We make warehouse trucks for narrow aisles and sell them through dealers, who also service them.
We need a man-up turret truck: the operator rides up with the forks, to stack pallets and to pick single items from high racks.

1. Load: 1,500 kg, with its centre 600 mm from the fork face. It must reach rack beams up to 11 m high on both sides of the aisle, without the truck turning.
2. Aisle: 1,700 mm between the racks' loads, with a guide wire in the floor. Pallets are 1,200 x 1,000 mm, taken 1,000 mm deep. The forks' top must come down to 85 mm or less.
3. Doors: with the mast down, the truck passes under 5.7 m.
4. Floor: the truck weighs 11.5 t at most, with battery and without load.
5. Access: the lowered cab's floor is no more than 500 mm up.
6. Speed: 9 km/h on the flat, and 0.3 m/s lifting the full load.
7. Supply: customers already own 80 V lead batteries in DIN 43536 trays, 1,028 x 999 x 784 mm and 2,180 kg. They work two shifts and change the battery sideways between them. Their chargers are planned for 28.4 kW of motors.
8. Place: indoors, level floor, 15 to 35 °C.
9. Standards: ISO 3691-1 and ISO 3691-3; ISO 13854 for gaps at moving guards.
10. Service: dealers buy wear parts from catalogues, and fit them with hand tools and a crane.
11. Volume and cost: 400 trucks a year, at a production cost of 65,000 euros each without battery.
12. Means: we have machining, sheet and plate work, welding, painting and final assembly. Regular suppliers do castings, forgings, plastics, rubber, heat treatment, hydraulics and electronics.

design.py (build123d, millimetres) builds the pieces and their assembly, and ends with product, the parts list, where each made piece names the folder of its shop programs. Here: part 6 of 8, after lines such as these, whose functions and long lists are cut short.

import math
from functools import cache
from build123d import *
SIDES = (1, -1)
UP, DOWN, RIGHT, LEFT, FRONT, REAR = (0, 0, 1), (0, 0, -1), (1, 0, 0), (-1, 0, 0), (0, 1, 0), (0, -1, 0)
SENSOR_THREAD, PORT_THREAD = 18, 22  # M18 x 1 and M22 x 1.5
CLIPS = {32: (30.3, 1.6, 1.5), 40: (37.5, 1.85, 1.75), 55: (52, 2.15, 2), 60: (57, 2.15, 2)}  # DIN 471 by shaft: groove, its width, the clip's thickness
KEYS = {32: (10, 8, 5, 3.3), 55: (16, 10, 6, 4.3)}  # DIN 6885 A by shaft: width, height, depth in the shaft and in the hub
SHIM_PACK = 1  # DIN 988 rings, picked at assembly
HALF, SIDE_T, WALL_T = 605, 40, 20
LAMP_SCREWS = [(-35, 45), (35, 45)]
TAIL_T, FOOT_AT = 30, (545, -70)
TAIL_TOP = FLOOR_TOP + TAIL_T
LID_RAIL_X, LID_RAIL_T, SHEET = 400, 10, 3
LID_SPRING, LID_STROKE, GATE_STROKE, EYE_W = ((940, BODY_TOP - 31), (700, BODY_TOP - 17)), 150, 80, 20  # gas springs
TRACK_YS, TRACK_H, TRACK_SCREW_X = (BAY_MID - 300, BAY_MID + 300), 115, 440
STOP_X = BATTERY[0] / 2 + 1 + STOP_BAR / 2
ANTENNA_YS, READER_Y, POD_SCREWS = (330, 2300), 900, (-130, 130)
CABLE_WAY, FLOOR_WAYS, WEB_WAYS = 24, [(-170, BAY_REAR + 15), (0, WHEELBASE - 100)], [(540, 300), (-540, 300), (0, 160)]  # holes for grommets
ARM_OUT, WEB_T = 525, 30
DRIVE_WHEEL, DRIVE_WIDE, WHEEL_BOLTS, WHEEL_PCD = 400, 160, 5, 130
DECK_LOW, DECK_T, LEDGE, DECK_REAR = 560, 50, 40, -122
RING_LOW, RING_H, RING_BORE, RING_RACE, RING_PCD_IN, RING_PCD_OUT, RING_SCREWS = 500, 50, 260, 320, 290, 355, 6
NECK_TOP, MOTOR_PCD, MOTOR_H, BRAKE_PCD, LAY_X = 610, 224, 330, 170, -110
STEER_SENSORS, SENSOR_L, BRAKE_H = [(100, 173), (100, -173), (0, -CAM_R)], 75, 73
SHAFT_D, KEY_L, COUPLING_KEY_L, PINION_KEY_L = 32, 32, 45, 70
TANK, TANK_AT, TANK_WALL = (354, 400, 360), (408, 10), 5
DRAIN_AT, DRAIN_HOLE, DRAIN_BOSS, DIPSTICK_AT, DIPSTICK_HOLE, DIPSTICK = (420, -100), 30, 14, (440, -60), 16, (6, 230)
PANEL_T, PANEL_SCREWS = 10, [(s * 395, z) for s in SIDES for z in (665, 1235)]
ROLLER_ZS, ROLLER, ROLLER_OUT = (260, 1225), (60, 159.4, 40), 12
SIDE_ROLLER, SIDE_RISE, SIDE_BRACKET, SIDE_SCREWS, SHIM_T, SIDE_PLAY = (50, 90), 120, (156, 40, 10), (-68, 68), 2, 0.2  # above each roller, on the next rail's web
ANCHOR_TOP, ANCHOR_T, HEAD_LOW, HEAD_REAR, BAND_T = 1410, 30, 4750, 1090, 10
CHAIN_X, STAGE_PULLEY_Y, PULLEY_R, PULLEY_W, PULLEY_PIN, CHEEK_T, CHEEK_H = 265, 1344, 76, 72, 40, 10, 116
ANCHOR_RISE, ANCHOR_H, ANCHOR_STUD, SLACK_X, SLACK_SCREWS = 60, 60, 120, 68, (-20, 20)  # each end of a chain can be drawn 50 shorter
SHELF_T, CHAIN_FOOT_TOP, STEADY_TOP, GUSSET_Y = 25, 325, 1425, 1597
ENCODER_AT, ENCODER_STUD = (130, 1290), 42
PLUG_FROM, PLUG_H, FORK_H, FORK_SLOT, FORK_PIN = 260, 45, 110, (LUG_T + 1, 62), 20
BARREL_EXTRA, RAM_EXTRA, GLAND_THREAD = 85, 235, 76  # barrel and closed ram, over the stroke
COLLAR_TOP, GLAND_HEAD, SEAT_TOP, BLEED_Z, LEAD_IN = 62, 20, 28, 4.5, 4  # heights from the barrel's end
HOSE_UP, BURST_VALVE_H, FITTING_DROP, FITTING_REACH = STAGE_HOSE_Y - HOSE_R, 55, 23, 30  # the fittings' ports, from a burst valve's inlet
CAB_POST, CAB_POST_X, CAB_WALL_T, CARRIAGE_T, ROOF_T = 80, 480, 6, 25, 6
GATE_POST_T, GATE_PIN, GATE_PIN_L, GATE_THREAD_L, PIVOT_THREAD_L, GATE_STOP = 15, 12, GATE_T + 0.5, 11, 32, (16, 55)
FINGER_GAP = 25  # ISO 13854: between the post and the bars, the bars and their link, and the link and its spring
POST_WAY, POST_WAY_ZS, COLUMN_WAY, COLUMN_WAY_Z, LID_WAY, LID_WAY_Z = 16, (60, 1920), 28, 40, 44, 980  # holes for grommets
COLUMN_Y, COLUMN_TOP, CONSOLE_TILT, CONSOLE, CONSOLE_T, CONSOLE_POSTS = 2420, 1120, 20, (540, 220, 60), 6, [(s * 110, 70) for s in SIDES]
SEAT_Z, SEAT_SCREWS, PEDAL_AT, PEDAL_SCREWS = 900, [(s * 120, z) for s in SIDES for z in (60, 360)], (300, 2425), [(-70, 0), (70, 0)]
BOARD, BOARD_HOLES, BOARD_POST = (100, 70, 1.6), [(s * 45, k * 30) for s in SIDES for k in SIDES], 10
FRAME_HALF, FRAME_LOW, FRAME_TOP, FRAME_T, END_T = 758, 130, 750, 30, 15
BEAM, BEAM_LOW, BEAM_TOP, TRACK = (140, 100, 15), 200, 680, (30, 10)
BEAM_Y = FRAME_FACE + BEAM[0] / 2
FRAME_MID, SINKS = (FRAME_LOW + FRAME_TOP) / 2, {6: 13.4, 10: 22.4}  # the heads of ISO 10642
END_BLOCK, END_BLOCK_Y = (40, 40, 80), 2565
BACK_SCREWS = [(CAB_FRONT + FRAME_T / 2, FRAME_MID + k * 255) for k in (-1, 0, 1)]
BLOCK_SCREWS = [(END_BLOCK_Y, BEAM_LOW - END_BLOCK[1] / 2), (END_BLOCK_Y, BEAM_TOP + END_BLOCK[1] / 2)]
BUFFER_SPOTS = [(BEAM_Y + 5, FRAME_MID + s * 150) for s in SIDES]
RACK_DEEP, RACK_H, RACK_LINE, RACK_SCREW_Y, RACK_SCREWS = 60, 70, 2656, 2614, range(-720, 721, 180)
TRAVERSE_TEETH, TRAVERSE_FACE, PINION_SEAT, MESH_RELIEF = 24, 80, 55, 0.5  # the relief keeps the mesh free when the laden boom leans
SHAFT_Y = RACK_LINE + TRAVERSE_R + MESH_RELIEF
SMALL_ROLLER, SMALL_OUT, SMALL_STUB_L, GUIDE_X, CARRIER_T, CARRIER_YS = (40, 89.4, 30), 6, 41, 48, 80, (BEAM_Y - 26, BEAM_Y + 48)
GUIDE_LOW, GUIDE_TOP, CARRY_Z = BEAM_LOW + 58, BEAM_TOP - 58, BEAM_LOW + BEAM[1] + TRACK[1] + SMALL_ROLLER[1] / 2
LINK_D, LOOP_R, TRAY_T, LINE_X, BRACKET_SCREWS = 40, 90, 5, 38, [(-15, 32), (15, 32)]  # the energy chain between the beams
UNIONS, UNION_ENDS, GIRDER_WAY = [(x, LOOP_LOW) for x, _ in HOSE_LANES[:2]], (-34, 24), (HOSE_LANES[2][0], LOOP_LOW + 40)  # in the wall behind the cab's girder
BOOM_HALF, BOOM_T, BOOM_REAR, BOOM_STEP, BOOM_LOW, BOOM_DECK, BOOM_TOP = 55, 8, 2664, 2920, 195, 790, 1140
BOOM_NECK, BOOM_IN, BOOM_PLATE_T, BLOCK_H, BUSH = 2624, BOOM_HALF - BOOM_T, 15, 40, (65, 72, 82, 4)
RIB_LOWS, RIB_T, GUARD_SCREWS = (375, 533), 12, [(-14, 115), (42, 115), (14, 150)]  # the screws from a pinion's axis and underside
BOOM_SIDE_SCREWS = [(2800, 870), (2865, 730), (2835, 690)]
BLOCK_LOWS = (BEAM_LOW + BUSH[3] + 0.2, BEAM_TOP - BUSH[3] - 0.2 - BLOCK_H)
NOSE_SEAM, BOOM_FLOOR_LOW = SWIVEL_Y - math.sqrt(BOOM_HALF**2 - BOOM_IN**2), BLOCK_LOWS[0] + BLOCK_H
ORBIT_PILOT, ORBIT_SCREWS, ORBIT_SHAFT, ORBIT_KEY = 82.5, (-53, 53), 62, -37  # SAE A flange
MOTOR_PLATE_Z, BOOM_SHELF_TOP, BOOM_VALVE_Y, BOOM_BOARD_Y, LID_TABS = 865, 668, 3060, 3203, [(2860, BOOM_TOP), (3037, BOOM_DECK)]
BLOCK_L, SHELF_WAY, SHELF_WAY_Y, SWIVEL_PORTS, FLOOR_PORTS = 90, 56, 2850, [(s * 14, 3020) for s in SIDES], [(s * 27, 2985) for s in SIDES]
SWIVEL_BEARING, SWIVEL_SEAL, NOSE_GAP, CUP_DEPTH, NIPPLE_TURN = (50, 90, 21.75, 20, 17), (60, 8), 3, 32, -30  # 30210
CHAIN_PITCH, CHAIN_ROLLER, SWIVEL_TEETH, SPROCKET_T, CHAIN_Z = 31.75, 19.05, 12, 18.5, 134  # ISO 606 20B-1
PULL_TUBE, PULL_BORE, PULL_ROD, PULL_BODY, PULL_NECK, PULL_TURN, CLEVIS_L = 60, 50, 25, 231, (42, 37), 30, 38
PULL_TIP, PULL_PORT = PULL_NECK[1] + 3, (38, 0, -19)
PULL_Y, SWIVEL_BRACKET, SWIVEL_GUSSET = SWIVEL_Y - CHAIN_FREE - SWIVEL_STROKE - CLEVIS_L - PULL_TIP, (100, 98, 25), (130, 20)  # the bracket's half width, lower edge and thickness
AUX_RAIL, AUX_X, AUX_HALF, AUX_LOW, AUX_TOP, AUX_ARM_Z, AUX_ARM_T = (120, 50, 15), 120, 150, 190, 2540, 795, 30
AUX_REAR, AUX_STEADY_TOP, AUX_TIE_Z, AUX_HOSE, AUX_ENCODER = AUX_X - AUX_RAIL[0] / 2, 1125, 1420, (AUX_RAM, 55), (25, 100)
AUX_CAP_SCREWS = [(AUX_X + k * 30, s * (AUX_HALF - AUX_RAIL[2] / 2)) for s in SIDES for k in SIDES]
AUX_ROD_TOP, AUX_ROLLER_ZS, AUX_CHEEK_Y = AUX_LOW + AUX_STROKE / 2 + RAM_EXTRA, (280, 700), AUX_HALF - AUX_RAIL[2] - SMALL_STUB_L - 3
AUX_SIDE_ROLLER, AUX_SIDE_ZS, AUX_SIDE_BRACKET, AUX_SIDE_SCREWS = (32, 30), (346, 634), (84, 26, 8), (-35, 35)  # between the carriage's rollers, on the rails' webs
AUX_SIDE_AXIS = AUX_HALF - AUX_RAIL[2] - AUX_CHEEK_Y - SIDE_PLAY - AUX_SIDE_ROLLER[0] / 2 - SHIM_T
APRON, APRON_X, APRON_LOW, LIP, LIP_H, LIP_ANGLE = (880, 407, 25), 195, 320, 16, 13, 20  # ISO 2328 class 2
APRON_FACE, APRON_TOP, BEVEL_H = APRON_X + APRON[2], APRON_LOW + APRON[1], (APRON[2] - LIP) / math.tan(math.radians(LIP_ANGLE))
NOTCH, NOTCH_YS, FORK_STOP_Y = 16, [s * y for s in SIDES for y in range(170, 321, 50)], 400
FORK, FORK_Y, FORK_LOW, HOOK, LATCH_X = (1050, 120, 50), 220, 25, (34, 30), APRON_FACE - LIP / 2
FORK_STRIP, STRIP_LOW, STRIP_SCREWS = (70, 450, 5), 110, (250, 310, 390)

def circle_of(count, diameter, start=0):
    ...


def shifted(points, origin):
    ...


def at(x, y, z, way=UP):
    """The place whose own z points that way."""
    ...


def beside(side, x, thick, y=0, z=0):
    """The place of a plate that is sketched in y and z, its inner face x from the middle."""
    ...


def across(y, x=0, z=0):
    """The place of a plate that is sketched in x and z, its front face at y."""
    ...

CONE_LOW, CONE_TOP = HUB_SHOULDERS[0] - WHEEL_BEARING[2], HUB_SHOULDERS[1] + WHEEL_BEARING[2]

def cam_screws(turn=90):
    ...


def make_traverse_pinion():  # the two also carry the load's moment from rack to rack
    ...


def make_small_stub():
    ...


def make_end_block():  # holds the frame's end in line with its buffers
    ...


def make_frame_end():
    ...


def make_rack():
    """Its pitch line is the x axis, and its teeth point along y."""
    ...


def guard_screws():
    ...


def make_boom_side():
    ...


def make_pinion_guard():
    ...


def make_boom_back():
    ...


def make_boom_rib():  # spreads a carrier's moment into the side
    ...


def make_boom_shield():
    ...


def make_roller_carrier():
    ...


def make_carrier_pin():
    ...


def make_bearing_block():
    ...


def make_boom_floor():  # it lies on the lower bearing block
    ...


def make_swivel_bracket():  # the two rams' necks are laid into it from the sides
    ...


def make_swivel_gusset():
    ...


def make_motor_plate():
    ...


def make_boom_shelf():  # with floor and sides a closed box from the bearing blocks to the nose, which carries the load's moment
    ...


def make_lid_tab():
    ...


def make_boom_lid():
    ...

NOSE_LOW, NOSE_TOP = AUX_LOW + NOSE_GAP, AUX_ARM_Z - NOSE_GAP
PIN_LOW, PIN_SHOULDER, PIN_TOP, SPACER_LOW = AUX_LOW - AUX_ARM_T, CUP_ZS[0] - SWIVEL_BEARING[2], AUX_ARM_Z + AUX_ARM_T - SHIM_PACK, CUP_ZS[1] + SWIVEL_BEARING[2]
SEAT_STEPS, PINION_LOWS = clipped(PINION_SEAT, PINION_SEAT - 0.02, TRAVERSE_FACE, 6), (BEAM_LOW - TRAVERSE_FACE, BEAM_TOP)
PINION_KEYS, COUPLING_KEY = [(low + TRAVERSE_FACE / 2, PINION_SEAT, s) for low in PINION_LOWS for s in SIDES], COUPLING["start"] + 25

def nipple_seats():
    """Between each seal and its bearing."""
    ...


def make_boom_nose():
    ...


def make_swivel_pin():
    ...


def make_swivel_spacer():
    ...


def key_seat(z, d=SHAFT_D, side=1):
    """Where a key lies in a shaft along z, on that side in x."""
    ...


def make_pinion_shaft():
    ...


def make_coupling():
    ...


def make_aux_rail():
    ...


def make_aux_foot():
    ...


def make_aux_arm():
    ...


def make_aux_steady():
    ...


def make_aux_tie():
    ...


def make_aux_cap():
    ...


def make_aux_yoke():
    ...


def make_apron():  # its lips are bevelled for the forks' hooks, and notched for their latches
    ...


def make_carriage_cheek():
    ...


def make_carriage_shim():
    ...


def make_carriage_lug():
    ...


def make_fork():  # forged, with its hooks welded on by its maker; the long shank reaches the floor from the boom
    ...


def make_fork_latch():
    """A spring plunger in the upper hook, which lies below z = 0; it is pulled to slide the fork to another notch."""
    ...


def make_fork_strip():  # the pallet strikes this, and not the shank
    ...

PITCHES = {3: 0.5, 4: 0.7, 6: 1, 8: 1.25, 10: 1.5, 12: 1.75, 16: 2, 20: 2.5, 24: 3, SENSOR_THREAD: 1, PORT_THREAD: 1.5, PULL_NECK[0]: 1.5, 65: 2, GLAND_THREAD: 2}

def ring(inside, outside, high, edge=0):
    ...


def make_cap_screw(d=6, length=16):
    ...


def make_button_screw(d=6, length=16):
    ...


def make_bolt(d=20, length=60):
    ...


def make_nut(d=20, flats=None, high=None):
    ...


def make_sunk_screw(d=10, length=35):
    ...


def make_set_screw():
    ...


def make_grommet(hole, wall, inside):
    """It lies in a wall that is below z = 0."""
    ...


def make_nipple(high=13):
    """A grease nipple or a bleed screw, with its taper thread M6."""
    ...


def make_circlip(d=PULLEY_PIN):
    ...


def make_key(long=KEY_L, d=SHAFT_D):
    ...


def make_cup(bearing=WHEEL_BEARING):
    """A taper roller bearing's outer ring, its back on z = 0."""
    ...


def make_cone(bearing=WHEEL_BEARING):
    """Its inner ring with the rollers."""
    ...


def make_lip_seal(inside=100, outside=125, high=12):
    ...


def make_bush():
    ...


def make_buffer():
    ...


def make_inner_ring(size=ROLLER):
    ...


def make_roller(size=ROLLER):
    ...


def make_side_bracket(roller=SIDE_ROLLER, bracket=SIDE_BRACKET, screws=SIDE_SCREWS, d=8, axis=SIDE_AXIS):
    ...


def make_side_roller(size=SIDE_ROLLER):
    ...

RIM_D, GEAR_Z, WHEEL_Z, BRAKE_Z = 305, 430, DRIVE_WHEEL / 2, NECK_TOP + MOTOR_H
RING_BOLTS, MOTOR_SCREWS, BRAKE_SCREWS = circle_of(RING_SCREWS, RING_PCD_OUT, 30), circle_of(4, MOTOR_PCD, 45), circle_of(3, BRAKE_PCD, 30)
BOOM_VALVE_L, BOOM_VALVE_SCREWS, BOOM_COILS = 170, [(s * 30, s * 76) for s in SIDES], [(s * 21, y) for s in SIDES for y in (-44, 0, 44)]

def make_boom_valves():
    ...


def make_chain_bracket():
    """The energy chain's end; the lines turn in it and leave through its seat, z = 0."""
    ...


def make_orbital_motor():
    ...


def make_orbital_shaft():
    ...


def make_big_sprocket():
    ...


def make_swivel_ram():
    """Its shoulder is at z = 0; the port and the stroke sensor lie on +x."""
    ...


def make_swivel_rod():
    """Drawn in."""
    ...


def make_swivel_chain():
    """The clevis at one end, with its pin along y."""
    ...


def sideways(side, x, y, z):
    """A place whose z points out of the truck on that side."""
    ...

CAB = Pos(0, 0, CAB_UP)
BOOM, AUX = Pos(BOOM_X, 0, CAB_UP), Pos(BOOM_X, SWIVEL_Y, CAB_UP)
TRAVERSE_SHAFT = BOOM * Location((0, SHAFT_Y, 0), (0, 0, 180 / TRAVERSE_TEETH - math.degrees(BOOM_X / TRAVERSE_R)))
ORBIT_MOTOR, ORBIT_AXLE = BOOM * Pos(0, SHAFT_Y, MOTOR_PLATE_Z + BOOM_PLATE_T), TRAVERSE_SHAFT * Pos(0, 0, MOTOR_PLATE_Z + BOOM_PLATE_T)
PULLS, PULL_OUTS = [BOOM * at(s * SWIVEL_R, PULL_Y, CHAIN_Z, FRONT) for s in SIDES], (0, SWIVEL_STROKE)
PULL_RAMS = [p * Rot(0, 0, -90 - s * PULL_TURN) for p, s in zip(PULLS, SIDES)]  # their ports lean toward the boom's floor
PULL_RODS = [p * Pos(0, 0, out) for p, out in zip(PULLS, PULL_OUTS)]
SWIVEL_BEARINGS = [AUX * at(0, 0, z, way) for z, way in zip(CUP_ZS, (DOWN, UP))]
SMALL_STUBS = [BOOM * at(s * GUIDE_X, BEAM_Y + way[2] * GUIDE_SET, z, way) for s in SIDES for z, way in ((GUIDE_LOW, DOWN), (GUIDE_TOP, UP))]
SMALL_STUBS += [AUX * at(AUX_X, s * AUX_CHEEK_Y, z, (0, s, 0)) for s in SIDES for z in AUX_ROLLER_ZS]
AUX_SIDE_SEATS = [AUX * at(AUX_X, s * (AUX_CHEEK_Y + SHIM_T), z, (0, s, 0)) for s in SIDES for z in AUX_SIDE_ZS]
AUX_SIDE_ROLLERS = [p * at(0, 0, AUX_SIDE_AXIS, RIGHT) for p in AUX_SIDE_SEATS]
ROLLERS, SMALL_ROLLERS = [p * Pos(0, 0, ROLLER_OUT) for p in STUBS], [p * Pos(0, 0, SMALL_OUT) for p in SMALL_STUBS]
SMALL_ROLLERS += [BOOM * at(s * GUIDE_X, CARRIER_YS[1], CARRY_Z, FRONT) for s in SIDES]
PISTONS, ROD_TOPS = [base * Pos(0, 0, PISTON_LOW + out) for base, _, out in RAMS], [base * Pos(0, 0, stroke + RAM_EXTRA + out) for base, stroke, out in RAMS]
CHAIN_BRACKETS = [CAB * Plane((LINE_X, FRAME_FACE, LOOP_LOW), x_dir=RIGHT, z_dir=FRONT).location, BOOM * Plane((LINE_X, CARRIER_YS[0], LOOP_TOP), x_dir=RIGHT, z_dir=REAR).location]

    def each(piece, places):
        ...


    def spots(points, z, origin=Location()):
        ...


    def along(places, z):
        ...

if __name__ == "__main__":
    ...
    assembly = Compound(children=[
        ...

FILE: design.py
        *each(make_chain_bracket(), CHAIN_BRACKETS),  # Chain bracket
        *each(make_cap_screw(6, 20), [p * Pos(u, -v, 8) for p in CHAIN_BRACKETS for u, v in BRACKET_SCREWS]),  # Chain bracket screw
        *each(make_end_block(), [CAB * sideways(s, FRAME_HALF - END_BLOCK[2], *spot) for s in SIDES for spot in BLOCK_SCREWS]),  # End block
        *each(make_frame_end(), [CAB * Location((0, 0, FRAME_MID), (0, 90 - 90 * s, 0)) * beside(1, FRAME_HALF, END_T, 0, -FRAME_MID) for s in SIDES]),  # Frame end
        *each(make_sunk_screw(), [CAB * sideways(s, FRAME_HALF + END_T, *spot) for s in SIDES for spot in BACK_SCREWS + BLOCK_SCREWS]),  # Frame end screw
        *each(make_buffer(), [CAB * at(s * FRAME_HALF, *spot, (-s, 0, 0)) for s in SIDES for spot in BUFFER_SPOTS]),  # Buffer
        *each(make_rack(), [CAB * Pos(0, RACK_LINE, z) for z in (BEAM_LOW - RACK_H, BEAM_TOP)]),  # Rack
        *each(make_cap_screw(12, 85), [CAB * at(x, RACK_SCREW_Y, z, way) for z, way in ((BEAM_LOW - RACK_H, DOWN), (BEAM_TOP + RACK_H, UP)) for x in RACK_SCREWS]),  # Rack screw
        *each(make_boom_side(), [BOOM * beside(s, BOOM_IN, BOOM_T) for s in SIDES]),  # Boom side
        BOOM * across(BOOM_REAR) * make_boom_back(),  # Boom back-1
        *each(make_boom_rib(), [BOOM * beside(s, BOOM_IN - RIB_T, RIB_T, 0, z) for s in SIDES for z in RIB_LOWS]),  # Boom rib
        *each(make_pinion_guard(), [BOOM * beside(s, BOOM_HALF, SHEET, SHAFT_Y, z) for s in SIDES for z in PINION_LOWS]),  # Pinion guard
        *each(make_button_screw(6, 10), [BOOM * sideways(s, BOOM_HALF + SHEET, *spot) for s in SIDES for spot in guard_screws()]),  # Guard screw
        *each(make_button_screw(6, 8), [BOOM * sideways(s, BOOM_HALF, *spot) for s in SIDES for spot in BOOM_SIDE_SCREWS]),  # Boom side screw
        BOOM * across(BOOM_NECK) * make_boom_shield(),  # Boom shield-1
        *each(make_roller_carrier(), [BOOM * beside(s, GUIDE_X - CARRIER_T / 2, CARRIER_T) for s in SIDES]),  # Roller carrier
        *each(make_carrier_pin(), [BOOM * at(s * GUIDE_X, CARRIER_YS[0], CARRY_Z, FRONT) for s in SIDES]),  # Carrier pin
        *each(make_set_screw(), [BOOM * sideways(s, GUIDE_X + CARRIER_T / 2, BEAM_Y, CARRY_Z) for s in SIDES]),  # Carrier set screw
        *each(make_bearing_block(), [BOOM * Pos(0, SHAFT_Y, z) for z in BLOCK_LOWS]),  # Bearing block
        BOOM * Pos(0, 0, BOOM_FLOOR_LOW) * make_boom_floor(),  # Boom floor-1
        BOOM * across(PULL_Y + SWIVEL_BRACKET[2]) * make_swivel_bracket(),  # Swivel bracket-1
        BOOM * beside(1, -SWIVEL_GUSSET[1] / 2, SWIVEL_GUSSET[1]) * make_swivel_gusset(),  # Swivel gusset-1
        *each(make_grommet(CABLE_WAY, BOOM_PLATE_T, 18), spots(FLOOR_PORTS, BOOM_FLOOR_LOW + BOOM_PLATE_T, BOOM)),  # Boom grommet
        BOOM * Pos(0, 0, MOTOR_PLATE_Z) * make_motor_plate(),  # Motor plate-1
        BOOM * Pos(0, 0, BOOM_SHELF_TOP - BOOM_PLATE_T) * make_boom_shelf(),  # Boom shelf-1
        BOOM * Pos(0, SHELF_WAY_Y, BOOM_SHELF_TOP) * make_grommet(SHELF_WAY, BOOM_PLATE_T, 48),  # Shelf grommet-1
        *each(make_lid_tab(), [BOOM * Pos(0, y, z - BOOM_T) for y, z in LID_TABS]),  # Lid tab
        AUX * make_boom_nose(),  # Boom nose-1
        BOOM * make_boom_lid(),  # Boom lid-1
        *each(make_button_screw(6, 12), [BOOM * Pos(0, y, z + SHEET) for y, z in LID_TABS]),  # Boom lid screw
        BOOM * at(0, BOOM_STEP + SHEET, LID_WAY_Z, FRONT) * make_grommet(LID_WAY, SHEET, 36),  # Lid grommet-1
        *each(make_small_stub(), SMALL_STUBS),  # Small stub
        *each(make_inner_ring(SMALL_ROLLER), SMALL_ROLLERS),  # Small roller ring
        *each(make_roller(SMALL_ROLLER), SMALL_ROLLERS),  # Small roller
        *each(make_circlip(SMALL_ROLLER[0]), along(SMALL_ROLLERS[:len(SMALL_STUBS)], SMALL_ROLLER[2])),  # Small roller circlip
        *each(make_bush(), [BOOM * at(0, SHAFT_Y, BLOCK_LOWS[0], DOWN), BOOM * Pos(0, SHAFT_Y, BLOCK_LOWS[1] + BLOCK_H)]),  # Bush
        TRAVERSE_SHAFT * make_pinion_shaft(),  # Pinion shaft-1
        *each(make_traverse_pinion(), [TRAVERSE_SHAFT * Pos(0, 0, z) for z in PINION_LOWS]),  # Traverse pinion
        *each(make_key(PINION_KEY_L, PINION_SEAT), [TRAVERSE_SHAFT * key_seat(*key).location for key in PINION_KEYS]),  # Pinion key
        *each(make_circlip(PINION_SEAT), [TRAVERSE_SHAFT * at(0, 0, z, way) for z, way in ((PINION_LOWS[0], DOWN), (BEAM_TOP + TRAVERSE_FACE, UP))]),  # Shaft circlip
        *each(make_key(COUPLING_KEY_L), [TRAVERSE_SHAFT * key_seat(COUPLING_KEY).location, ORBIT_AXLE * key_seat(ORBIT_KEY).location]),  # Coupling key
        TRAVERSE_SHAFT * make_coupling(),  # Coupling-1
        ORBIT_MOTOR * make_orbital_motor(),  # Orbital motor-1
        ORBIT_AXLE * make_orbital_shaft(),  # Orbital shaft-1
        *each(make_cap_screw(12, 30), [ORBIT_MOTOR * Pos(0, v, 14) for v in ORBIT_SCREWS]),  # Orbital motor screw
        BOOM * Pos(0, BOOM_VALVE_Y, BOOM_SHELF_TOP) * make_boom_valves(),  # Boom valves-1
        *each(make_cap_screw(6, 20), spots(shifted(BOOM_VALVE_SCREWS, (0, BOOM_VALVE_Y)), BOOM_SHELF_TOP + 12, BOOM)),  # Boom valve screw
        *each(make_swivel_ram(), PULL_RAMS),  # Swivel ram
        *each(make_swivel_rod(), PULL_RODS),  # Swivel rod
        *each(make_nut(PULL_NECK[0], 55, 10), along(PULLS, SWIVEL_BRACKET[2])),  # Swivel ram nut
        AUX * Pos(0, 0, CHAIN_Z) * make_big_sprocket(),  # Big sprocket-1
        *each(make_swivel_chain(), along(PULL_RODS, PULL_TIP)),  # Swivel chain
        *each(make_cup(SWIVEL_BEARING), SWIVEL_BEARINGS),  # Swivel bearing cup
        *each(make_cone(SWIVEL_BEARING), SWIVEL_BEARINGS),  # Swivel bearing cone
        AUX * make_swivel_pin(),  # Swivel pin-1
        AUX * Pos(0, 0, SPACER_LOW) * make_swivel_spacer(),  # Swivel spacer-1
        AUX * Pos(0, 0, PIN_TOP) * ring(35, 45, SHIM_PACK),  # Swivel shim-1
        *each(make_lip_seal(SWIVEL_SEAL[0] - 0.5, SWIVEL_BEARING[1], SWIVEL_SEAL[1]), [AUX * Pos(0, 0, NOSE_LOW), AUX * at(0, 0, NOSE_TOP, DOWN)]),  # Swivel seal
        *each(make_nipple(), [AUX * p for p in nipple_seats()]),  # Grease nipple
        AUX * Pos(0, 0, AUX_ARM_Z + AUX_ARM_T + 8) * make_bolt(20, 45),  # Swivel bolt-1
        *each(make_aux_rail(), [AUX * Location((AUX_X, s * AUX_HALF, AUX_LOW), (0, 0, 90 + 90 * s)) for s in SIDES]),  # Aux rail
        AUX * Pos(0, 0, AUX_LOW - AUX_ARM_T) * make_aux_foot(),  # Aux foot-1
        AUX * Pos(0, 0, AUX_ARM_Z) * make_aux_arm(),  # Aux arm-1
        AUX * Pos(0, 0, AUX_STEADY_TOP - SHELF_T) * make_aux_steady(),  # Aux steady-1
        AUX * Pos(0, 0, AUX_TIE_Z) * make_aux_tie(),  # Aux tie-1
        AUX * Pos(0, 0, AUX_TOP) * make_aux_cap(),  # Aux cap-1
        *each(make_cap_screw(8, 25), spots(AUX_CAP_SCREWS, AUX_TOP + BAND_T, AUX)),  # Aux cap screw
        ROD_TOPS[4] * make_aux_yoke(),  # Aux yoke-1
        AUX * beside(1, APRON_X, APRON[2], 0, APRON_LOW) * make_apron(),  # Apron-1
        *each(make_carriage_cheek(), [AUX * across(y) for y in (AUX_CHEEK_Y, CARRIAGE_T - AUX_CHEEK_Y)]),  # Carriage cheek
        AUX * Pos(0, 0, APRON_LOW - SHELF_T) * make_carriage_lug(),  # Carriage lug-1
        *each(make_carriage_shim(), along(AUX_SIDE_SEATS, -SHIM_T)),  # Carriage shim
        *each(make_side_bracket(AUX_SIDE_ROLLER, AUX_SIDE_BRACKET, AUX_SIDE_SCREWS, 6, AUX_SIDE_AXIS), AUX_SIDE_SEATS),  # Carriage roller bracket
        *each(make_side_roller(AUX_SIDE_ROLLER), AUX_SIDE_ROLLERS),  # Carriage side roller
        *each(make_cap_screw(6, 25), [p * Pos(u, 0, AUX_SIDE_BRACKET[2]) for p in AUX_SIDE_SEATS for u in AUX_SIDE_SCREWS]),  # Carriage roller screw
        *each(make_fork(), [AUX * across(s * FORK_Y + FORK[1] / 2) for s in SIDES]),  # Fork
        *each(make_fork_latch(), [AUX * Pos(LATCH_X, s * FORK_Y, APRON_TOP + HOOK[1]) for s in SIDES]),  # Fork latch
        *each(make_cap_screw(8, 16), [AUX * Pos(LATCH_X, s * FORK_STOP_Y, APRON_TOP) for s in SIDES]),  # Fork stop screw
        *each(make_fork_strip(), [AUX * sideways(1, APRON_FACE + FORK[2], s * FORK_Y, STRIP_LOW) for s in SIDES]),  # Fork strip
        *each(make_sunk_screw(6, 12), [AUX * sideways(1, APRON_FACE + FORK[2] + FORK_STRIP[2], s * FORK_Y, STRIP_LOW + up) for s in SIDES for up in STRIP_SCREWS]),  # Fork strip screw
    ])

    # ---- Parts list: each piece with its count ----

    YELLOW, GREY, BLACK, ZINC, BRIGHT = "#f6ab1a paint", "#383e44 paint", "#1b1c1e paint", "zinc steel", "bright steel"
    S355, S235, C45, ROD_STEEL = "structural steel S355", "mild steel S235", "steel C45", "hardened shaft steel"
    pieces, counts = {}, {}

    def enter(text, entry):
        for item in text.split(", "):
            count, _, name = item.partition(" ") if item[0].isdigit() else ("1", "", item)
            counts[name], pieces[name] = int(count), entry(name)

    def made(material, finish, text, **words):
        enter(text, lambda name: {"folder": name.lower().replace(" ", "_"), "material": material, "finish": finish, **words})

    def standard(size, text):
        enter(text, lambda name: {"bought": size})

    def bought(text, sold_as, material, finish, grams, *threads):
        enter(text, lambda name: {"bought": sold_as, "material": material, "finish": finish, "grams": grams, **({"threads": sum(threads, [])} if threads else {})})

    def thread(male, d, length, *places):
        """Threads that run from each place against its z."""
        return [{"male": male, "d": d, "pitch": PITCHES[d], "from": list(p.position), "to": list((p * Pos(0, 0, -length)).position)} for p in places]

    def named(text):
        """The copies that a text names: "Fan, Key 3, Pulley 1-3"; a name alone is all of its copies."""
        copies = []
        for item in text.split(", "):
            name, _, numbers = item.rpartition(" ") if item[-1].isdigit() else (item, "", f"1-{counts[item]}")
            first, _, last = numbers.partition("-")
            copies += [f"{name}-{k}" for k in range(int(first), int(last or first) + 1)]
        return copies

    made(S355, GREY, "2 Side plate, Rear bulkhead, Front bulkhead, Bay floor, Tail floor, 2 Deck ledge, 2 Chassis lug, 4 Spring lug, Axle floor, 2 Axle top, Axle web, Axle front, 2 Axle rib, 2 Wheel arm, 2 Stub axle, Drive deck")
    made(S235, GREY, "Right skirt, Left skirt, Rear door, 2 Lamp plate, 2 Cover tab, 2 Hood tab, 2 Fan shelf, 2 Lid rail, 2 Battery guide, 2 Hub cap, Ballast")
    made(S235, YELLOW, "2 Battery panel, Battery lid, 2 Lid rib, Lid strip, Boom lid, 4 Pinion guard")
    made(S235, BLACK, "2 Fork strip")
    made(S235, ZINC, "4 Battery stop, Tank strap, 4 Ram strap, 12 Roller shim, 4 Carriage shim, 2 Mast shim, Steering cam")
    made("ductile iron", GREY, "2 Wheel hub")
    made(C45, ZINC, "3 Thick washer, 5 Pulley pin, 2 Hose pin, 2 Carrier pin")
    made(C45, ZINC, "2 Foot", threads=thread(True, 24, TAIL_TOP - 73, Pos(0, 0, TAIL_TOP - 2)))
    pieces["Tail floor"]["threads"] = thread(False, 24, TAIL_T, *[Pos(s * FOOT_AT[0], FOOT_AT[1], TAIL_T) for s in SIDES])
    made("HDPE", "white plastic", "Tank")
    made("aluminium 5052-H32", "aluminium", "Inverter panel")
    made("ABS", "#f9ad1c plastic", "Hood")
    made("ABS", "#383e44 plastic", "Right cover, Left cover, Console shell")
    made("case-hardening steel 16MnCr5", "blackened steel", "Pinion, 2 Traverse pinion")
    made(S355, YELLOW, "2 Outer rail, Mast foot, 4 Tie plate, 2 Tie band, 2 Tie liner, Anchor plate, Anchor band, 2 Mast boss, 2 Mast post, Head band, Head floor, Head flange, 2 Mast lug, 2 Ram seat, 2 Gusset, 4 Clamp block")
    made(S355, YELLOW, "2 Rod tube, 2 Rod fork, 2 Middle rail, Middle foot web, 2 Middle web, Middle top web, 12 Middle tie plate, 6 Middle liner, Cap band, Mast cap, 12 Roller stub, 12 Pulley cheek, 2 Hose cheek")
    made(S355, YELLOW, "2 Inner rail, Inner foot web, 2 Inner web, Inner top web, Inner head, 5 Inner beam, 10 Inner beam end, Chain foot, Free ram seat, Free ram steady, 2 Ram rib, Crosshead")
    made(S355, YELLOW, "2 Rod plug", threads=thread(False, 24, PLUG_H + 15, Pos(0, 0, PLUG_H + 15)))
    made("alloy steel 42CrMo4", "blackened steel", "2 Rod adjuster", threads=thread(True, 24, PLUG_FROM - 33, Pos(0, 0, PLUG_FROM + 55)))
    made(S355, YELLOW, "5 Ram base, 2 Mast barrel")
    made(S355, BLACK, "2 Cab barrel, Aux barrel")
    made(S355, YELLOW, "5 Ram collar", threads=thread(False, GLAND_THREAD, COLLAR_TOP - SEAT_TOP, Pos(0, 0, COLLAR_TOP)))
    made("ductile iron", YELLOW, "5 Ram gland", threads=thread(True, GLAND_THREAD, 22, Pos(0, 0, COLLAR_TOP - 6)))
    made("cast iron", "cast iron", "5 Ram piston")
    made(ROD_STEEL, "chrome", "2 Mast ram rod, 2 Cab ram rod, Aux ram rod")
    made(S355, GREY, "Cab floor, 2 Cab cheek, 2 Cab knee, Cab belly, Cab diaphragm, Cab tie, Cab anchor bar, Cab back, 2 Cab post, Guard beam, 2 Guard arm, Guard bow, Guard roof, 2 Front post")
    made(S355, GREY, "Frame back, 2 Frame beam, Chain tray, 4 End block, 2 Frame end, 2 Gate post, 2 Gate rail, 4 Gate bar, 2 Gate link")
    made("wear steel 450 HB", "grey steel", "5 Track strip")
    made(S235, GREY, "Right wing, Left wing, Front rail, Console column, Console plate")
    made("PC", "clear", "2 Cab window, Front screen")
    made("rubber", "black rubber", "Floor mat")
    made("FR4", "green", "2 Module board")
    made(C45, "blackened steel", "Coupling, Swivel pin, Swivel spacer")
    made("alloy steel 42CrMo4", "blackened steel", "2 Rack, Pinion shaft")
    made(S355, YELLOW, "2 Boom side, Boom back, 4 Boom rib, Boom shield, 2 Roller carrier, 2 Bearing block, Boom floor, Swivel bracket, Swivel gusset, Motor plate, Boom shelf, 2 Lid tab, Boom nose, 8 Small stub")
    made(S355, YELLOW, "2 Aux rail, Aux foot, Aux arm, Aux steady, Aux tie, Aux cap, Aux yoke, Apron, 2 Carriage cheek, Carriage lug")

    for size, text in {
        "M3x6": "8 Board screw", "M4x45": "4 Fan screw, 4 Gate switch screw", "M6x16": "22 Device screw, 4 Lamp screw",
        "M6x25": "8 Carriage roller screw", "M6x20": "2 Plug screw, 2 Pedal screw, 2 Boom valve screw, 10 Slack switch screw, 4 Chain bracket screw",
        "M8x16": "2 Fork stop screw", "M8x20": "6 Antenna screw, 2 Strap screw", "M8x25": "2 Scanner screw, 2 Filter screw, 4 Panel screw, 4 Feed block screw, 4 Aux cap screw, 24 Side roller screw", "M8x30": "2 Valve screw", "M8x70": "6 Wheel brake screw", "M8x90": "3 Brake screw",
        "M10x25": "4 Track screw, 8 Ram strap screw", "M10x35": "4 Motor screw, 4 Steering motor screw", "M10x40": "8 Ram screw", "M10x45": "2 Aux ram screw", "M10x110": "5 Keeper screw",
        "M12x30": "2 Orbital motor screw", "M12x40": "4 Pump screw", "M12x50": "6 Ring gear screw", "M12x70": "6 Slewing ring screw",
        "M12x85": "18 Rack screw", "M12x90": "4 Stop screw", "M16x60": "5 Piston screw"}.items():
        standard("ISO4762 " + size, text)
    for size, text in {"M6x8": "6 Wing screw, 6 Boom side screw", "M6x10": "12 Guard screw", "M6x12": "6 Hub cap screw, 6 Cover screw, 4 Lid screw, 2 Console screw, 2 Boom lid screw", "M6x16": "2 Hood screw", "M6x20": "6 Screen screw, 4 Cab lamp screw",
                       "M8x16": "4 Seat screw, Skirt screw", "M8x30": "4 Door screw"}.items():
        standard("ISO7380 " + size, text)
    for size, text in {"M16x35": "5 Wheel bolt", "M16x80": "4 Deck bolt", "M16x120": "4 Ballast bolt", "M20x40": "4 Mast foot bolt", "M20x45": "Swivel bolt", "M20x60": "5 Ram rod bolt",
                       "M20x80": "2 Rod bolt", "M20x90": "2 Mast bolt, 2 Rod fork bolt"}.items():
        standard("ISO4017 " + size, text)
    for size, text in {"ISO4032 M12": "Beacon nut", "ISO7040 M20": "4 Rod bolt nut, 10 Anchor nut", "ISO4035 M20": "10 Anchor jam nut", "ISO4035 M24": "2 Foot nut, 2 Rod nut",
                       "ISO4032 M10": "5 Keeper nut, 3 Encoder nut, 6 Gate pivot nut", "ISO2338 8x30": "6 Brake pin", "ISO2338 10x36": "4 Panel pin", "ISO2338 10x24": "4 Panel top pin", "ISO2338 16x55": "4 Gate stop",
                       "ISO10642 M6x12": "2 Cam screw, 6 Fork strip screw", "ISO10642 M10x35": "10 Frame end screw", "ISO4026 M8x20": "2 Carrier set screw", "ORING 67x3": "5 Gland O-ring"}.items():
        standard(size, text)

    RACE_STEEL, CAST, TOP = "bearing steel 100Cr6", "cast iron", Pos()
    GEARBOX, MOTOR, BRAKE = "helical bevel gearbox 20:1 for a steered drive wheel, oil-filled", "three-phase motor 80 V 7.6 kW with sensor bearing and thermistor", "spring-applied brake 24 V 55 W, 100 N m"
    STEERER, ORBIT = "three-phase planetary gear motor 80 V 0.8 kW, 60:1, with encoder", "orbital hydraulic motor 200 cm3, 610 N m at 210 bar, with holding valves and encoder"
    for rings, sold_as, grams in (("4 Wheel bearing", "single-row tapered roller bearing 30214 J2", (412, 838)), ("2 Swivel bearing", "single-row tapered roller bearing 30210 J2", (178, 362))):
        bought(rings + " cup", sold_as, RACE_STEEL, "ground steel", grams[0])
        bought(rings + " cone", sold_as, RACE_STEEL, "ground steel", grams[1])
    for wheel, inner, sold_as, grams in (("12 Mast roller", "12 Mast roller ring", "sealed mast roller bearing 60 x 159.4 x 40", (3900, 1200)),
                                         ("10 Small roller", "10 Small roller ring", "sealed full-complement mast roller bearing 40 x 89.4 x 30, C 68 kN", (780, 340)),
                                         ("12 Side roller", "12 Side roller bracket", "side-thrust roller 50 x 90 on sealed needle bearings in its bracket, C 60 kN", (1060, 1050)),
                                         ("4 Carriage side roller", "4 Carriage roller bracket", "side-thrust roller 32 x 30 on sealed needle bearings in its bracket, C 16 kN", (145, 240)),
                                         ("5 Pulley", "5 Pulley ring", "chain pulley 128 x 72 with sealed bearing, bore 40, C0 110 kN", (4750, 2150))):
        bought(wheel, sold_as, RACE_STEEL, "grey steel", grams[0])
        bought(inner, sold_as, RACE_STEEL, "ground steel", grams[1])
    bought("2 Hose pulley", "four-groove hose pulley 206 x 88 with sealed bearing, bore 40", "PA6", "black plastic", 1800)
    bought("2 Hose pulley ring", "four-groove hose pulley 206 x 88 with sealed bearing, bore 40", RACE_STEEL, "ground steel", 3850)
    bought("5 Chain keeper", "steel spacer tube 10.5 x 14 x 73.5", "steel", ZINC, 39)
    bought("5 Slack chain switch", "roller-lever safety limit switch, 2 NC with positive opening, 24 V 3 A", "aluminium A380", "black plastic", 320)
    for which, stroke, newtons, grams in (("Lid", LID_STROKE, 250, (135, 85)), ("Gate", GATE_STROKE, 300, (91, 60))):
        sold_as = f"gas spring 8/18 with eyes and end damping, stroke {stroke}, {newtons} N"
        bought(f"2 {which} spring tube", sold_as, "steel", BLACK, grams[0])
        bought(f"2 {which} spring rod", sold_as, "steel", "chrome", grams[1])
    bought("8 Spring screw", "self-locking shoulder screw 8 x 20.5, M6 x 8", "steel", "blackened steel", 13, thread(True, 6, 8, TOP))
    bought("2 Hinge leaf, 2 Hinge flap", "weld-on butt hinge 100 x 96 x 4", "steel", YELLOW, 190)
    bought("4 Panel grip", "snap-in recessed grip for a cut-out 112 x 36 in 2 mm sheet", "PA6", "black plastic", 28)
    bought("2 Chain bracket", "end bracket with strain relief for an energy chain 40 x 40, R 90", "PA6-GF30", "black plastic", 45)
    bought("2 Load tyre", "press-on polyurethane tyre 380 x 192 x 280 on a steel band", "steel", "#5d4640 plastic", 20000)
    bought("Drive wheel centre", "polyurethane drive wheel 400 x 160, 5 holes", CAST, GREY, 25000)
    bought("Drive tyre", "polyurethane drive wheel 400 x 160, 5 holes", "polyurethane", "#5d4640 plastic", 10000)
    bought("2 Hub seal", "rotary shaft seal 100 x 125 x 12, type A, nbr", "rubber", "black rubber", 110)
    WHEEL_BRAKE = "spring-applied wheel brake 236 x 54 with a floating disc lined on both faces, 24 V 60 W, 250 N m, air gap set by its maker"
    bought("2 Wheel brake magnet", WHEEL_BRAKE, "steel", ZINC, 10500)
    bought("2 Wheel brake disc", WHEEL_BRAKE, "steel", "grey steel", 1200)
    bought("2 Axle nut", "self-locking shaft nut M65x2, 85 x 14", "steel", BRIGHT, 240, thread(False, 65, 14, Pos(0, 0, 14)))
    pieces["Stub axle"]["threads"] = thread(True, 65, 17, Pos(0, 0, CONE_TOP + 18))
    bought("2 Roller track", "battery roller track 1120 x 115", "steel", ZINC, 38000, thread(False, 12, 28, *[Pos(s * STOP_X, 0, TRACK_H) for s in SIDES]))
    bought("Battery", "lead traction battery 80 V 930 Ah, 40 cells, tray DIN 43536", "steel", "#2b2e31 paint", 2180000)
    bought("Battery plug", "battery plug and socket DIN 43589, 80 V 320 A, keyed", "PA6-GF30", "black plastic", 900)
    bought("2 Wire antenna", "guide wire antenna 24 V 2 W, CAN", "PA6", "black plastic", 900)
    bought("Transponder reader", "floor transponder reader 24 V 5 W, CAN", "PA6", "black plastic", 900)
    bought("Scanner", "safety laser scanner 24 V 8 W", "aluminium A380", "black plastic", 1200)
    bought("Oil filter", "tank-top return filter with suction pipe and breather", "aluminium A380", "aluminium", 1400)
    bought("Tank seal", "rubber tank seal for an 84 mm hole, 5 mm wall and 76 mm bowl, nbr", "rubber", "black rubber", 20)
    bought("Dipstick seal", "rubber tank seal for a 16 mm hole, 5 mm wall and 6 mm rod, nbr", "rubber", "black rubber", 3)
    bought("Dipstick", "screw-in oil dipstick M22x1.5, 230 long", "steel", ZINC, 220, thread(True, PORT_THREAD, 14, TOP))
    bought("Drain boss", "spin-weld tank fitting M22x1.5, flange 50", "HDPE", "white plastic", 13, thread(False, PORT_THREAD, TANK_WALL + DRAIN_BOSS, Pos(0, 0, DRAIN_BOSS)))
    bought("Drain plug", "drain plug M22x1.5 with a captive nbr seal", "steel", ZINC, 80, thread(True, PORT_THREAD, 14, TOP))
    for text, hole, inside, wall, grams in (("4 Post grommet", POST_WAY, 7, 4, 2), ("Column grommet", COLUMN_WAY, 18, 5, 5), ("Lid grommet", LID_WAY, 36, SHEET, 6),
                                            ("2 Floor grommet", CABLE_WAY, 14, WALL_T, 10), ("3 Web grommet", CABLE_WAY, 14, WEB_T, 13), ("Girder grommet", CABLE_WAY, 14, BAND_T, 6),
                                            ("2 Boom grommet", CABLE_WAY, 18, BOOM_PLATE_T, 6), ("Shelf grommet", SHELF_WAY, 48, BOOM_PLATE_T, 18)):
        bought(text, f"rubber grommet for a {hole} mm hole, {hole} x {inside}, {wall} mm panel", "rubber", "black rubber", grams)
    bought("2 Edge guard", "rubber edge guard for a 20 mm panel, cut to 290", "rubber", "black rubber", 25)
    bought("16 Large washer", "large or penny washer ISO7093 M6, 18 x 1.6, zinc steel", "steel", ZINC, 2.8)
    bought("Slewing ring", "sealed four-point slewing ring bearing 260 x 408, module 4, 100 teeth", "alloy steel 42CrMo4", "grey steel", 10500, thread(False, 12, 25, *spots(circle_of(RING_SCREWS, RING_PCD_IN, 30), DECK_LOW)))
    bought("Ring gear", "sealed four-point slewing ring bearing 260 x 408, module 4, 100 teeth", "alloy steel 42CrMo4", "grey steel", 16500, thread(False, 6, 12, *spots(cam_screws(0), RING_LOW + RING_H)))
    bought("Gear case", GEARBOX, CAST, BLACK, 62000, thread(False, 12, 18, *spots(RING_BOLTS, RING_LOW)), thread(False, 10, 25, *spots(MOTOR_SCREWS, NECK_TOP)))
    bought("Input pinion", GEARBOX, "case-hardening steel 16MnCr5", BRIGHT, 3000)
    bought("Layshaft", GEARBOX, "case-hardening steel 16MnCr5", BRIGHT, 6500)
    bought("Wheel shaft", GEARBOX, "case-hardening steel 16MnCr5", BRIGHT, 10500, thread(False, 16, 20, *spots(circle_of(WHEEL_BOLTS, WHEEL_PCD), -10)))
    bought("Drive stator", MOTOR, "aluminium A380", "aluminium", 40000, thread(False, 8, 20, *spots(BRAKE_SCREWS, BRAKE_Z)))
    bought("Drive rotor", MOTOR, "steel", BRIGHT, 18000)
    bought("Motor brake", BRAKE, "steel", ZINC, 11000)
    bought("Brake rotor", BRAKE, "steel", "grey steel", 1300)
    bought("Steering motor", STEERER, "aluminium A380", BLACK, 12500)
    bought("Steering shaft", STEERER, "steel", BRIGHT, 1800)
    for text, d, grams in (("Pinion circlip", SHAFT_D, 3.5), ("7 Pulley circlip, 8 Small roller circlip", PULLEY_PIN, 6), ("2 Shaft circlip", PINION_SEAT, 11), ("12 Roller circlip", ROLLER[0], 13)):
        groove, wide, thick = CLIPS[d]
        enter(text, lambda name: {"bought": f"shaft circlip DIN 471 {d} x {thick}, groove {groove} x {wide}", "material": "spring steel", "finish": "blackened spring steel", "grams": grams, "flexible": True})
    for text, d, long, grams in (("3 Key", SHAFT_D, KEY_L, 19), ("2 Coupling key", SHAFT_D, COUPLING_KEY_L, 27), ("4 Pinion key", PINION_SEAT, PINION_KEY_L, 83)):
        bought(text, f"parallel key DIN6885 A {KEYS[d][0]} x {KEYS[d][1]} x {long}, steel C45", C45, BRIGHT, grams)
    # Two count the ring gear's teeth, and the third finds straight ahead at the cam's end
    bought("3 Angle sensor", "magnetically biased Hall sensor M18x1, 24 V 15 mA", "brass C360", "nickel", 90, thread(True, SENSOR_THREAD, SENSOR_L, Pos(0, 0, SENSOR_L)))
    pieces["Drive deck"]["threads"] = thread(False, SENSOR_THREAD, DECK_T, *spots(STEER_SENSORS, DECK_T)) + thread(False, PORT_THREAD, DECK_T, Pos(*DIPSTICK_AT, DECK_T))
    bought("3 Sensor nut", "hex lock nut M18x1, 24 across flats, 4 high", "brass C360", "nickel", 8, thread(False, SENSOR_THREAD, 4, Pos(0, 0, 4)))
    bought("Pump unit", "three-phase motor 80 V 20 kW with gear pump 25 cm3, 250 bar", "aluminium A380", "aluminium", 85000)
    bought("Lift valves", "lift valve block with 230 bar relief, holding and emergency lowering valves, 6 coils 24 V 20 W", "steel", ZINC, 11000)
    bought("Boom valves", "proportional valve block for traverse, swivel and lift, with holding valves set to 250 bar, 6 coils 24 V 14 W", "steel", ZINC, 7000)
    bought("2 Feed block", "flanged hydraulic elbow for 22 mm pipe", "steel", YELLOW, 900)
    bought("2 Inverter", "three-phase inverter 80 V 450 A, CAN", "aluminium A380", "black plastic", 5500)
    bought("Steering inverter", "three-phase inverter 80 V 40 A, CAN", "aluminium A380", "black plastic", 1400)
    bought("Contactor", "line contactor 80 V 400 A, coil 24 V 12 W", "PA6-GF30", "black plastic", 1000)
    for name, amps, grams in (("Main fuse", 315, 200), ("Steering fuse", 50, 120), ("Converter fuse", 15, 120)):
        bought(name, f"fuse 80 V {amps} A in its holder", "PA6-GF30", "black plastic", grams)
    bought("Safety relay", "two-channel emergency stop relay 24 V 3 W, two force-guided contacts of 20 A in series, with signal contact", "PA6-GF30", "yellow plastic", 380)
    bought("Pre-charge unit", "pre-charge relay 80 V 10 A, coil 24 V 2 W, with a 33 ohm 50 W resistor", "aluminium 6063-T6", "aluminium", 350)
    bought("Horn", "disc horn 24 V 30 W, M8 stud", "steel", BLACK, 280, thread(True, 8, PANEL_T, TOP))
    bought("Converter", "DC converter 80 V to 24 V 600 W, fused", "aluminium 6063-T6", "aluminium", 1300)
    bought("Computer", "two-channel vehicle computer 24 V 15 W, CAN, with low-side outputs for contactor, brakes, valves, horn, fans and lamps, and a relay contact 24 V 3 A for each of two stop channels", "aluminium A380", "aluminium", 1800)
    bought("2 Fan", "axial fan 120 x 38, 24 V 6 W", "PBT-GF30", "black plastic", 260)
    bought("2 Rear lamp", "LED rear lamp cluster 24 V 4 W", "ABS", "black plastic", 220, thread(False, 6, 14, *[at(u, 0, 0, DOWN) for u, _ in LAMP_SCREWS]))
    bought("2 Lamp lens", "LED rear lamp cluster 24 V 4 W", "PC", "#8f2a16 plastic", 60)
    bought("Beacon", "LED flashing beacon 24 V 5 W, M12 stud", "PC", "#25302b plastic", 180, thread(True, 12, 20, TOP))
    # Each of the two mast chains carries 22 kN, and breaks at 11 times that; each of the five chains has its own slack-chain switch
    LIFT_CHAIN = "leaf chain ISO 4347 LH1666, 254 kN, with an anchor bolt M20 x 120 pinned to each end; 2 of 323 pitches, 2 of 119 and 1 of 59"
    bought("10 Chain anchor", LIFT_CHAIN, "alloy steel 42CrMo4", "blackened steel", 790, thread(True, 20, ANCHOR_STUD, Pos(0, 0, ANCHOR_RISE)))
    bought("10 Leaf chain", LIFT_CHAIN, "steel", "blackened steel", 205)
    bought("3 Height encoder", "draw-wire encoder 24 V 1 W, CAN, M10 stud", "aluminium A380", "black plastic", 900, thread(True, 10, ENCODER_STUD, TOP))
    bought("5 Burst valve", "hose burst valve M22x1.5, male to female, 350 bar", "steel", ZINC, 290, thread(True, PORT_THREAD, 16, Pos(0, 0, 16)), thread(False, PORT_THREAD, 14, at(0, 0, -BURST_VALVE_H, DOWN)))
    for name, kind, grams in (("Ram tee", "tee", 190), ("Ram elbow", "elbow", 165)):
        bought(name, f"adjustable hydraulic stud {kind} M22x1.5 with lock nut and seal, bore 12, 350 bar", "steel", ZINC, grams, thread(True, PORT_THREAD, 12, Pos(0, 0, 12)))
    bought("2 Hose union", "hydraulic bulkhead union M22x1.5, bore 12, 350 bar", "steel", ZINC, 140, thread(True, PORT_THREAD, -UNION_ENDS[0], TOP))
    bought("2 Union nut", "hex lock nut M22x1.5, 27 across flats, 8 high", "steel", ZINC, 16, thread(False, PORT_THREAD, 8, Pos(0, 0, 8)))
    bought("5 Rod seal", "hydraulic rod seal 55 x 65 x 7, polyurethane u-cup, 400 bar", "TPU", "blue", 6)
    bought("5 Back-up ring", "back-up ring 67.2 x 72 x 1.4, nbr 90 Shore", "rubber NBR", "black rubber", 1)
    bought("5 Guide ring", "guide tape 9.5 x 2.5, bronze-filled PTFE, cut for a 55 mm rod", "PTFE", "#6b4a2b plastic", 12)
    bought("5 Bleed screw", "bleed valve M6 taper, 350 bar", "steel", ZINC, 4, thread(True, 6, 6, TOP))
    bought("2 Grease nipple", "cone grease nipple DIN 71412 A M6", "steel", ZINC, 3.1, thread(True, 6, 6, TOP))
    bought("2 Swivel seal", "rotary shaft seal 60 x 90 x 8, type A, nbr", "rubber", "black rubber", 45)
    bought("Swivel shim", "shim rings DIN 988 35 x 45, a pack of 1 mm picked to set the bearings", "steel", BRIGHT, 5)
    bought("7 Pulley shim", "shim rings DIN 988 40 x 50, a pack of 1 mm picked to suit the fork", "steel", BRIGHT, 5.5)
    bought("5 Wiper", "rod wiper 55 x 63 x 7, nbr", "rubber", "black rubber", 5)
    bought("2 Cab lamp", "LED work lamp 24 V 12 W", "PC", "white plastic", 700, thread(False, 6, 16, *[Pos(0, v, 0) for v in POD_SCREWS]))
    bought("2 Mirror", "convex mirror 130 on a stem, M10", "ABS", "black plastic", 450, thread(True, 10, 18, TOP))
    bought("6 Gate pivot, 6 Link pivot", "self-locking shoulder screw 12 x 12.5, M10 x 11", "steel", "blackened steel", 28, thread(True, 10, GATE_THREAD_L, TOP))
    for text, d, stud, grams in (("6 Gate spacer", 10, PIVOT_THREAD_L, 92), ("6 Link spacer", 10, GATE_THREAD_L, 79), ("2 Spring spacer", 6, 10, 29)):
        bought(text, f"male-female hexagon spacer bolt M{d} x {FINGER_GAP} + {stud}, steel 8.8", "steel", ZINC, grams, thread(True, d, stud, TOP), thread(False, d, 1.6 * d, Pos(0, 0, FINGER_GAP)))
    bought("2 Gate switch", "inductive proximity switch 40 x 20 x 37, 24 V 15 mA", "PBT-GF30", "black plastic", 55)
    bought("Pedal", "dead-man foot switch 24 V 2 A, two channels", "aluminium A380", BLACK, 600)
    bought("Seat back", "wall-mounted folding operator's seat with a torque hinge, 12 N m", "steel", "black plastic", 9000, thread(False, 8, 10, *[at(x, 0, z, REAR) for x, z in SEAT_SCREWS]))
    bought("Seat", "wall-mounted folding operator's seat with a torque hinge, 12 N m", "steel", "black plastic", 4500)
    for text, d, high, grams in (("2 Console post", 6, CONSOLE[2], 40), ("8 Board post", 3, BOARD_POST, 2)):
        bought(text, f"male-female hexagon standoff M{d} x {high} + {CONSOLE_T}, brass", "brass C360", "nickel", grams, thread(True, d, CONSOLE_T, TOP), thread(False, d, 2.5 * d, Pos(0, 0, high)))
    for text, sold_as, finish, grams in (("Steering knob", "steering encoder with hand wheel and hand sensor, 24 V 20 mA, CAN", "black plastic", 300),
                                         ("Drive lever", "joystick for travel and lift with hand sensor and horn button, 24 V 20 mA, CAN", "black plastic", 220),
                                         ("Load lever", "joystick for traverse and auxiliary lift with a thumb wheel for swivel and a hand sensor, 24 V 20 mA, CAN", "black plastic", 240),
                                         ("Stop button", "emergency stop button 22 mm, 40 mm head, twist release, 2 NC, 24 V 3 A", "red plastic", 60), ("Key switch", "panel key switch 22 mm, 1 NO, 24 V 3 A", "chrome", 60),
                                         ("Display", "graphic display 24 V 4 W, CAN", "#15191c plastic", 450)):
        bought(text, sold_as, "PA6", finish, grams, thread(True, PORT_THREAD, 22, TOP))
    bought("6 Control nut", "hex lock nut M22x1.5, 27 across flats, 4 high", "brass C360", "nickel", 8, thread(False, PORT_THREAD, 4, Pos(0, 0, 4)))
    bought("4 Buffer", "rubber buffer with stud 50 x 20, M10 x 15", "rubber", "black rubber", 85, thread(True, 10, END_T, TOP))
    bought("2 Bush", "flanged bronze bush with graphite plugs 65 x 72 x 36, flange 82 x 4", "bronze", "bronze", 270)
    bought("Orbital motor", ORBIT, CAST, BLACK, 6000)
    bought("Orbital shaft", ORBIT, "steel", BRIGHT, 1800)
    PULLER = "hydraulic pull cylinder 50/25, stroke 190.5, 250 bar, neck M42x1.5, with a stroke sensor 24 V 1 W, CAN"
    bought("2 Swivel ram", PULLER, "steel", BLACK, 2400, thread(True, *PULL_NECK, Pos(0, 0, PULL_NECK[1])))
    bought("2 Swivel rod", PULLER, "steel", "chrome", 1400, thread(True, 16, 20, Pos(0, 0, PULL_TIP + 20)))
    bought("2 Swivel ram nut", "hex lock nut M42x1.5, 55 across flats, 10 high", "steel", ZINC, 95, thread(False, PULL_NECK[0], 10, Pos(0, 0, 10)))
    bought("Big sprocket", "weld-on sprocket 20B-1, 12 teeth, bore 66", S355, "blackened steel", 1350)
    bought("2 Swivel chain", "roller chain 20B-1, 95 kN, 15 pitches, with a clevis M16 pinned to each end", "steel", "grey steel", 260, thread(False, 16, 22, at(0, 0, 0, DOWN)))
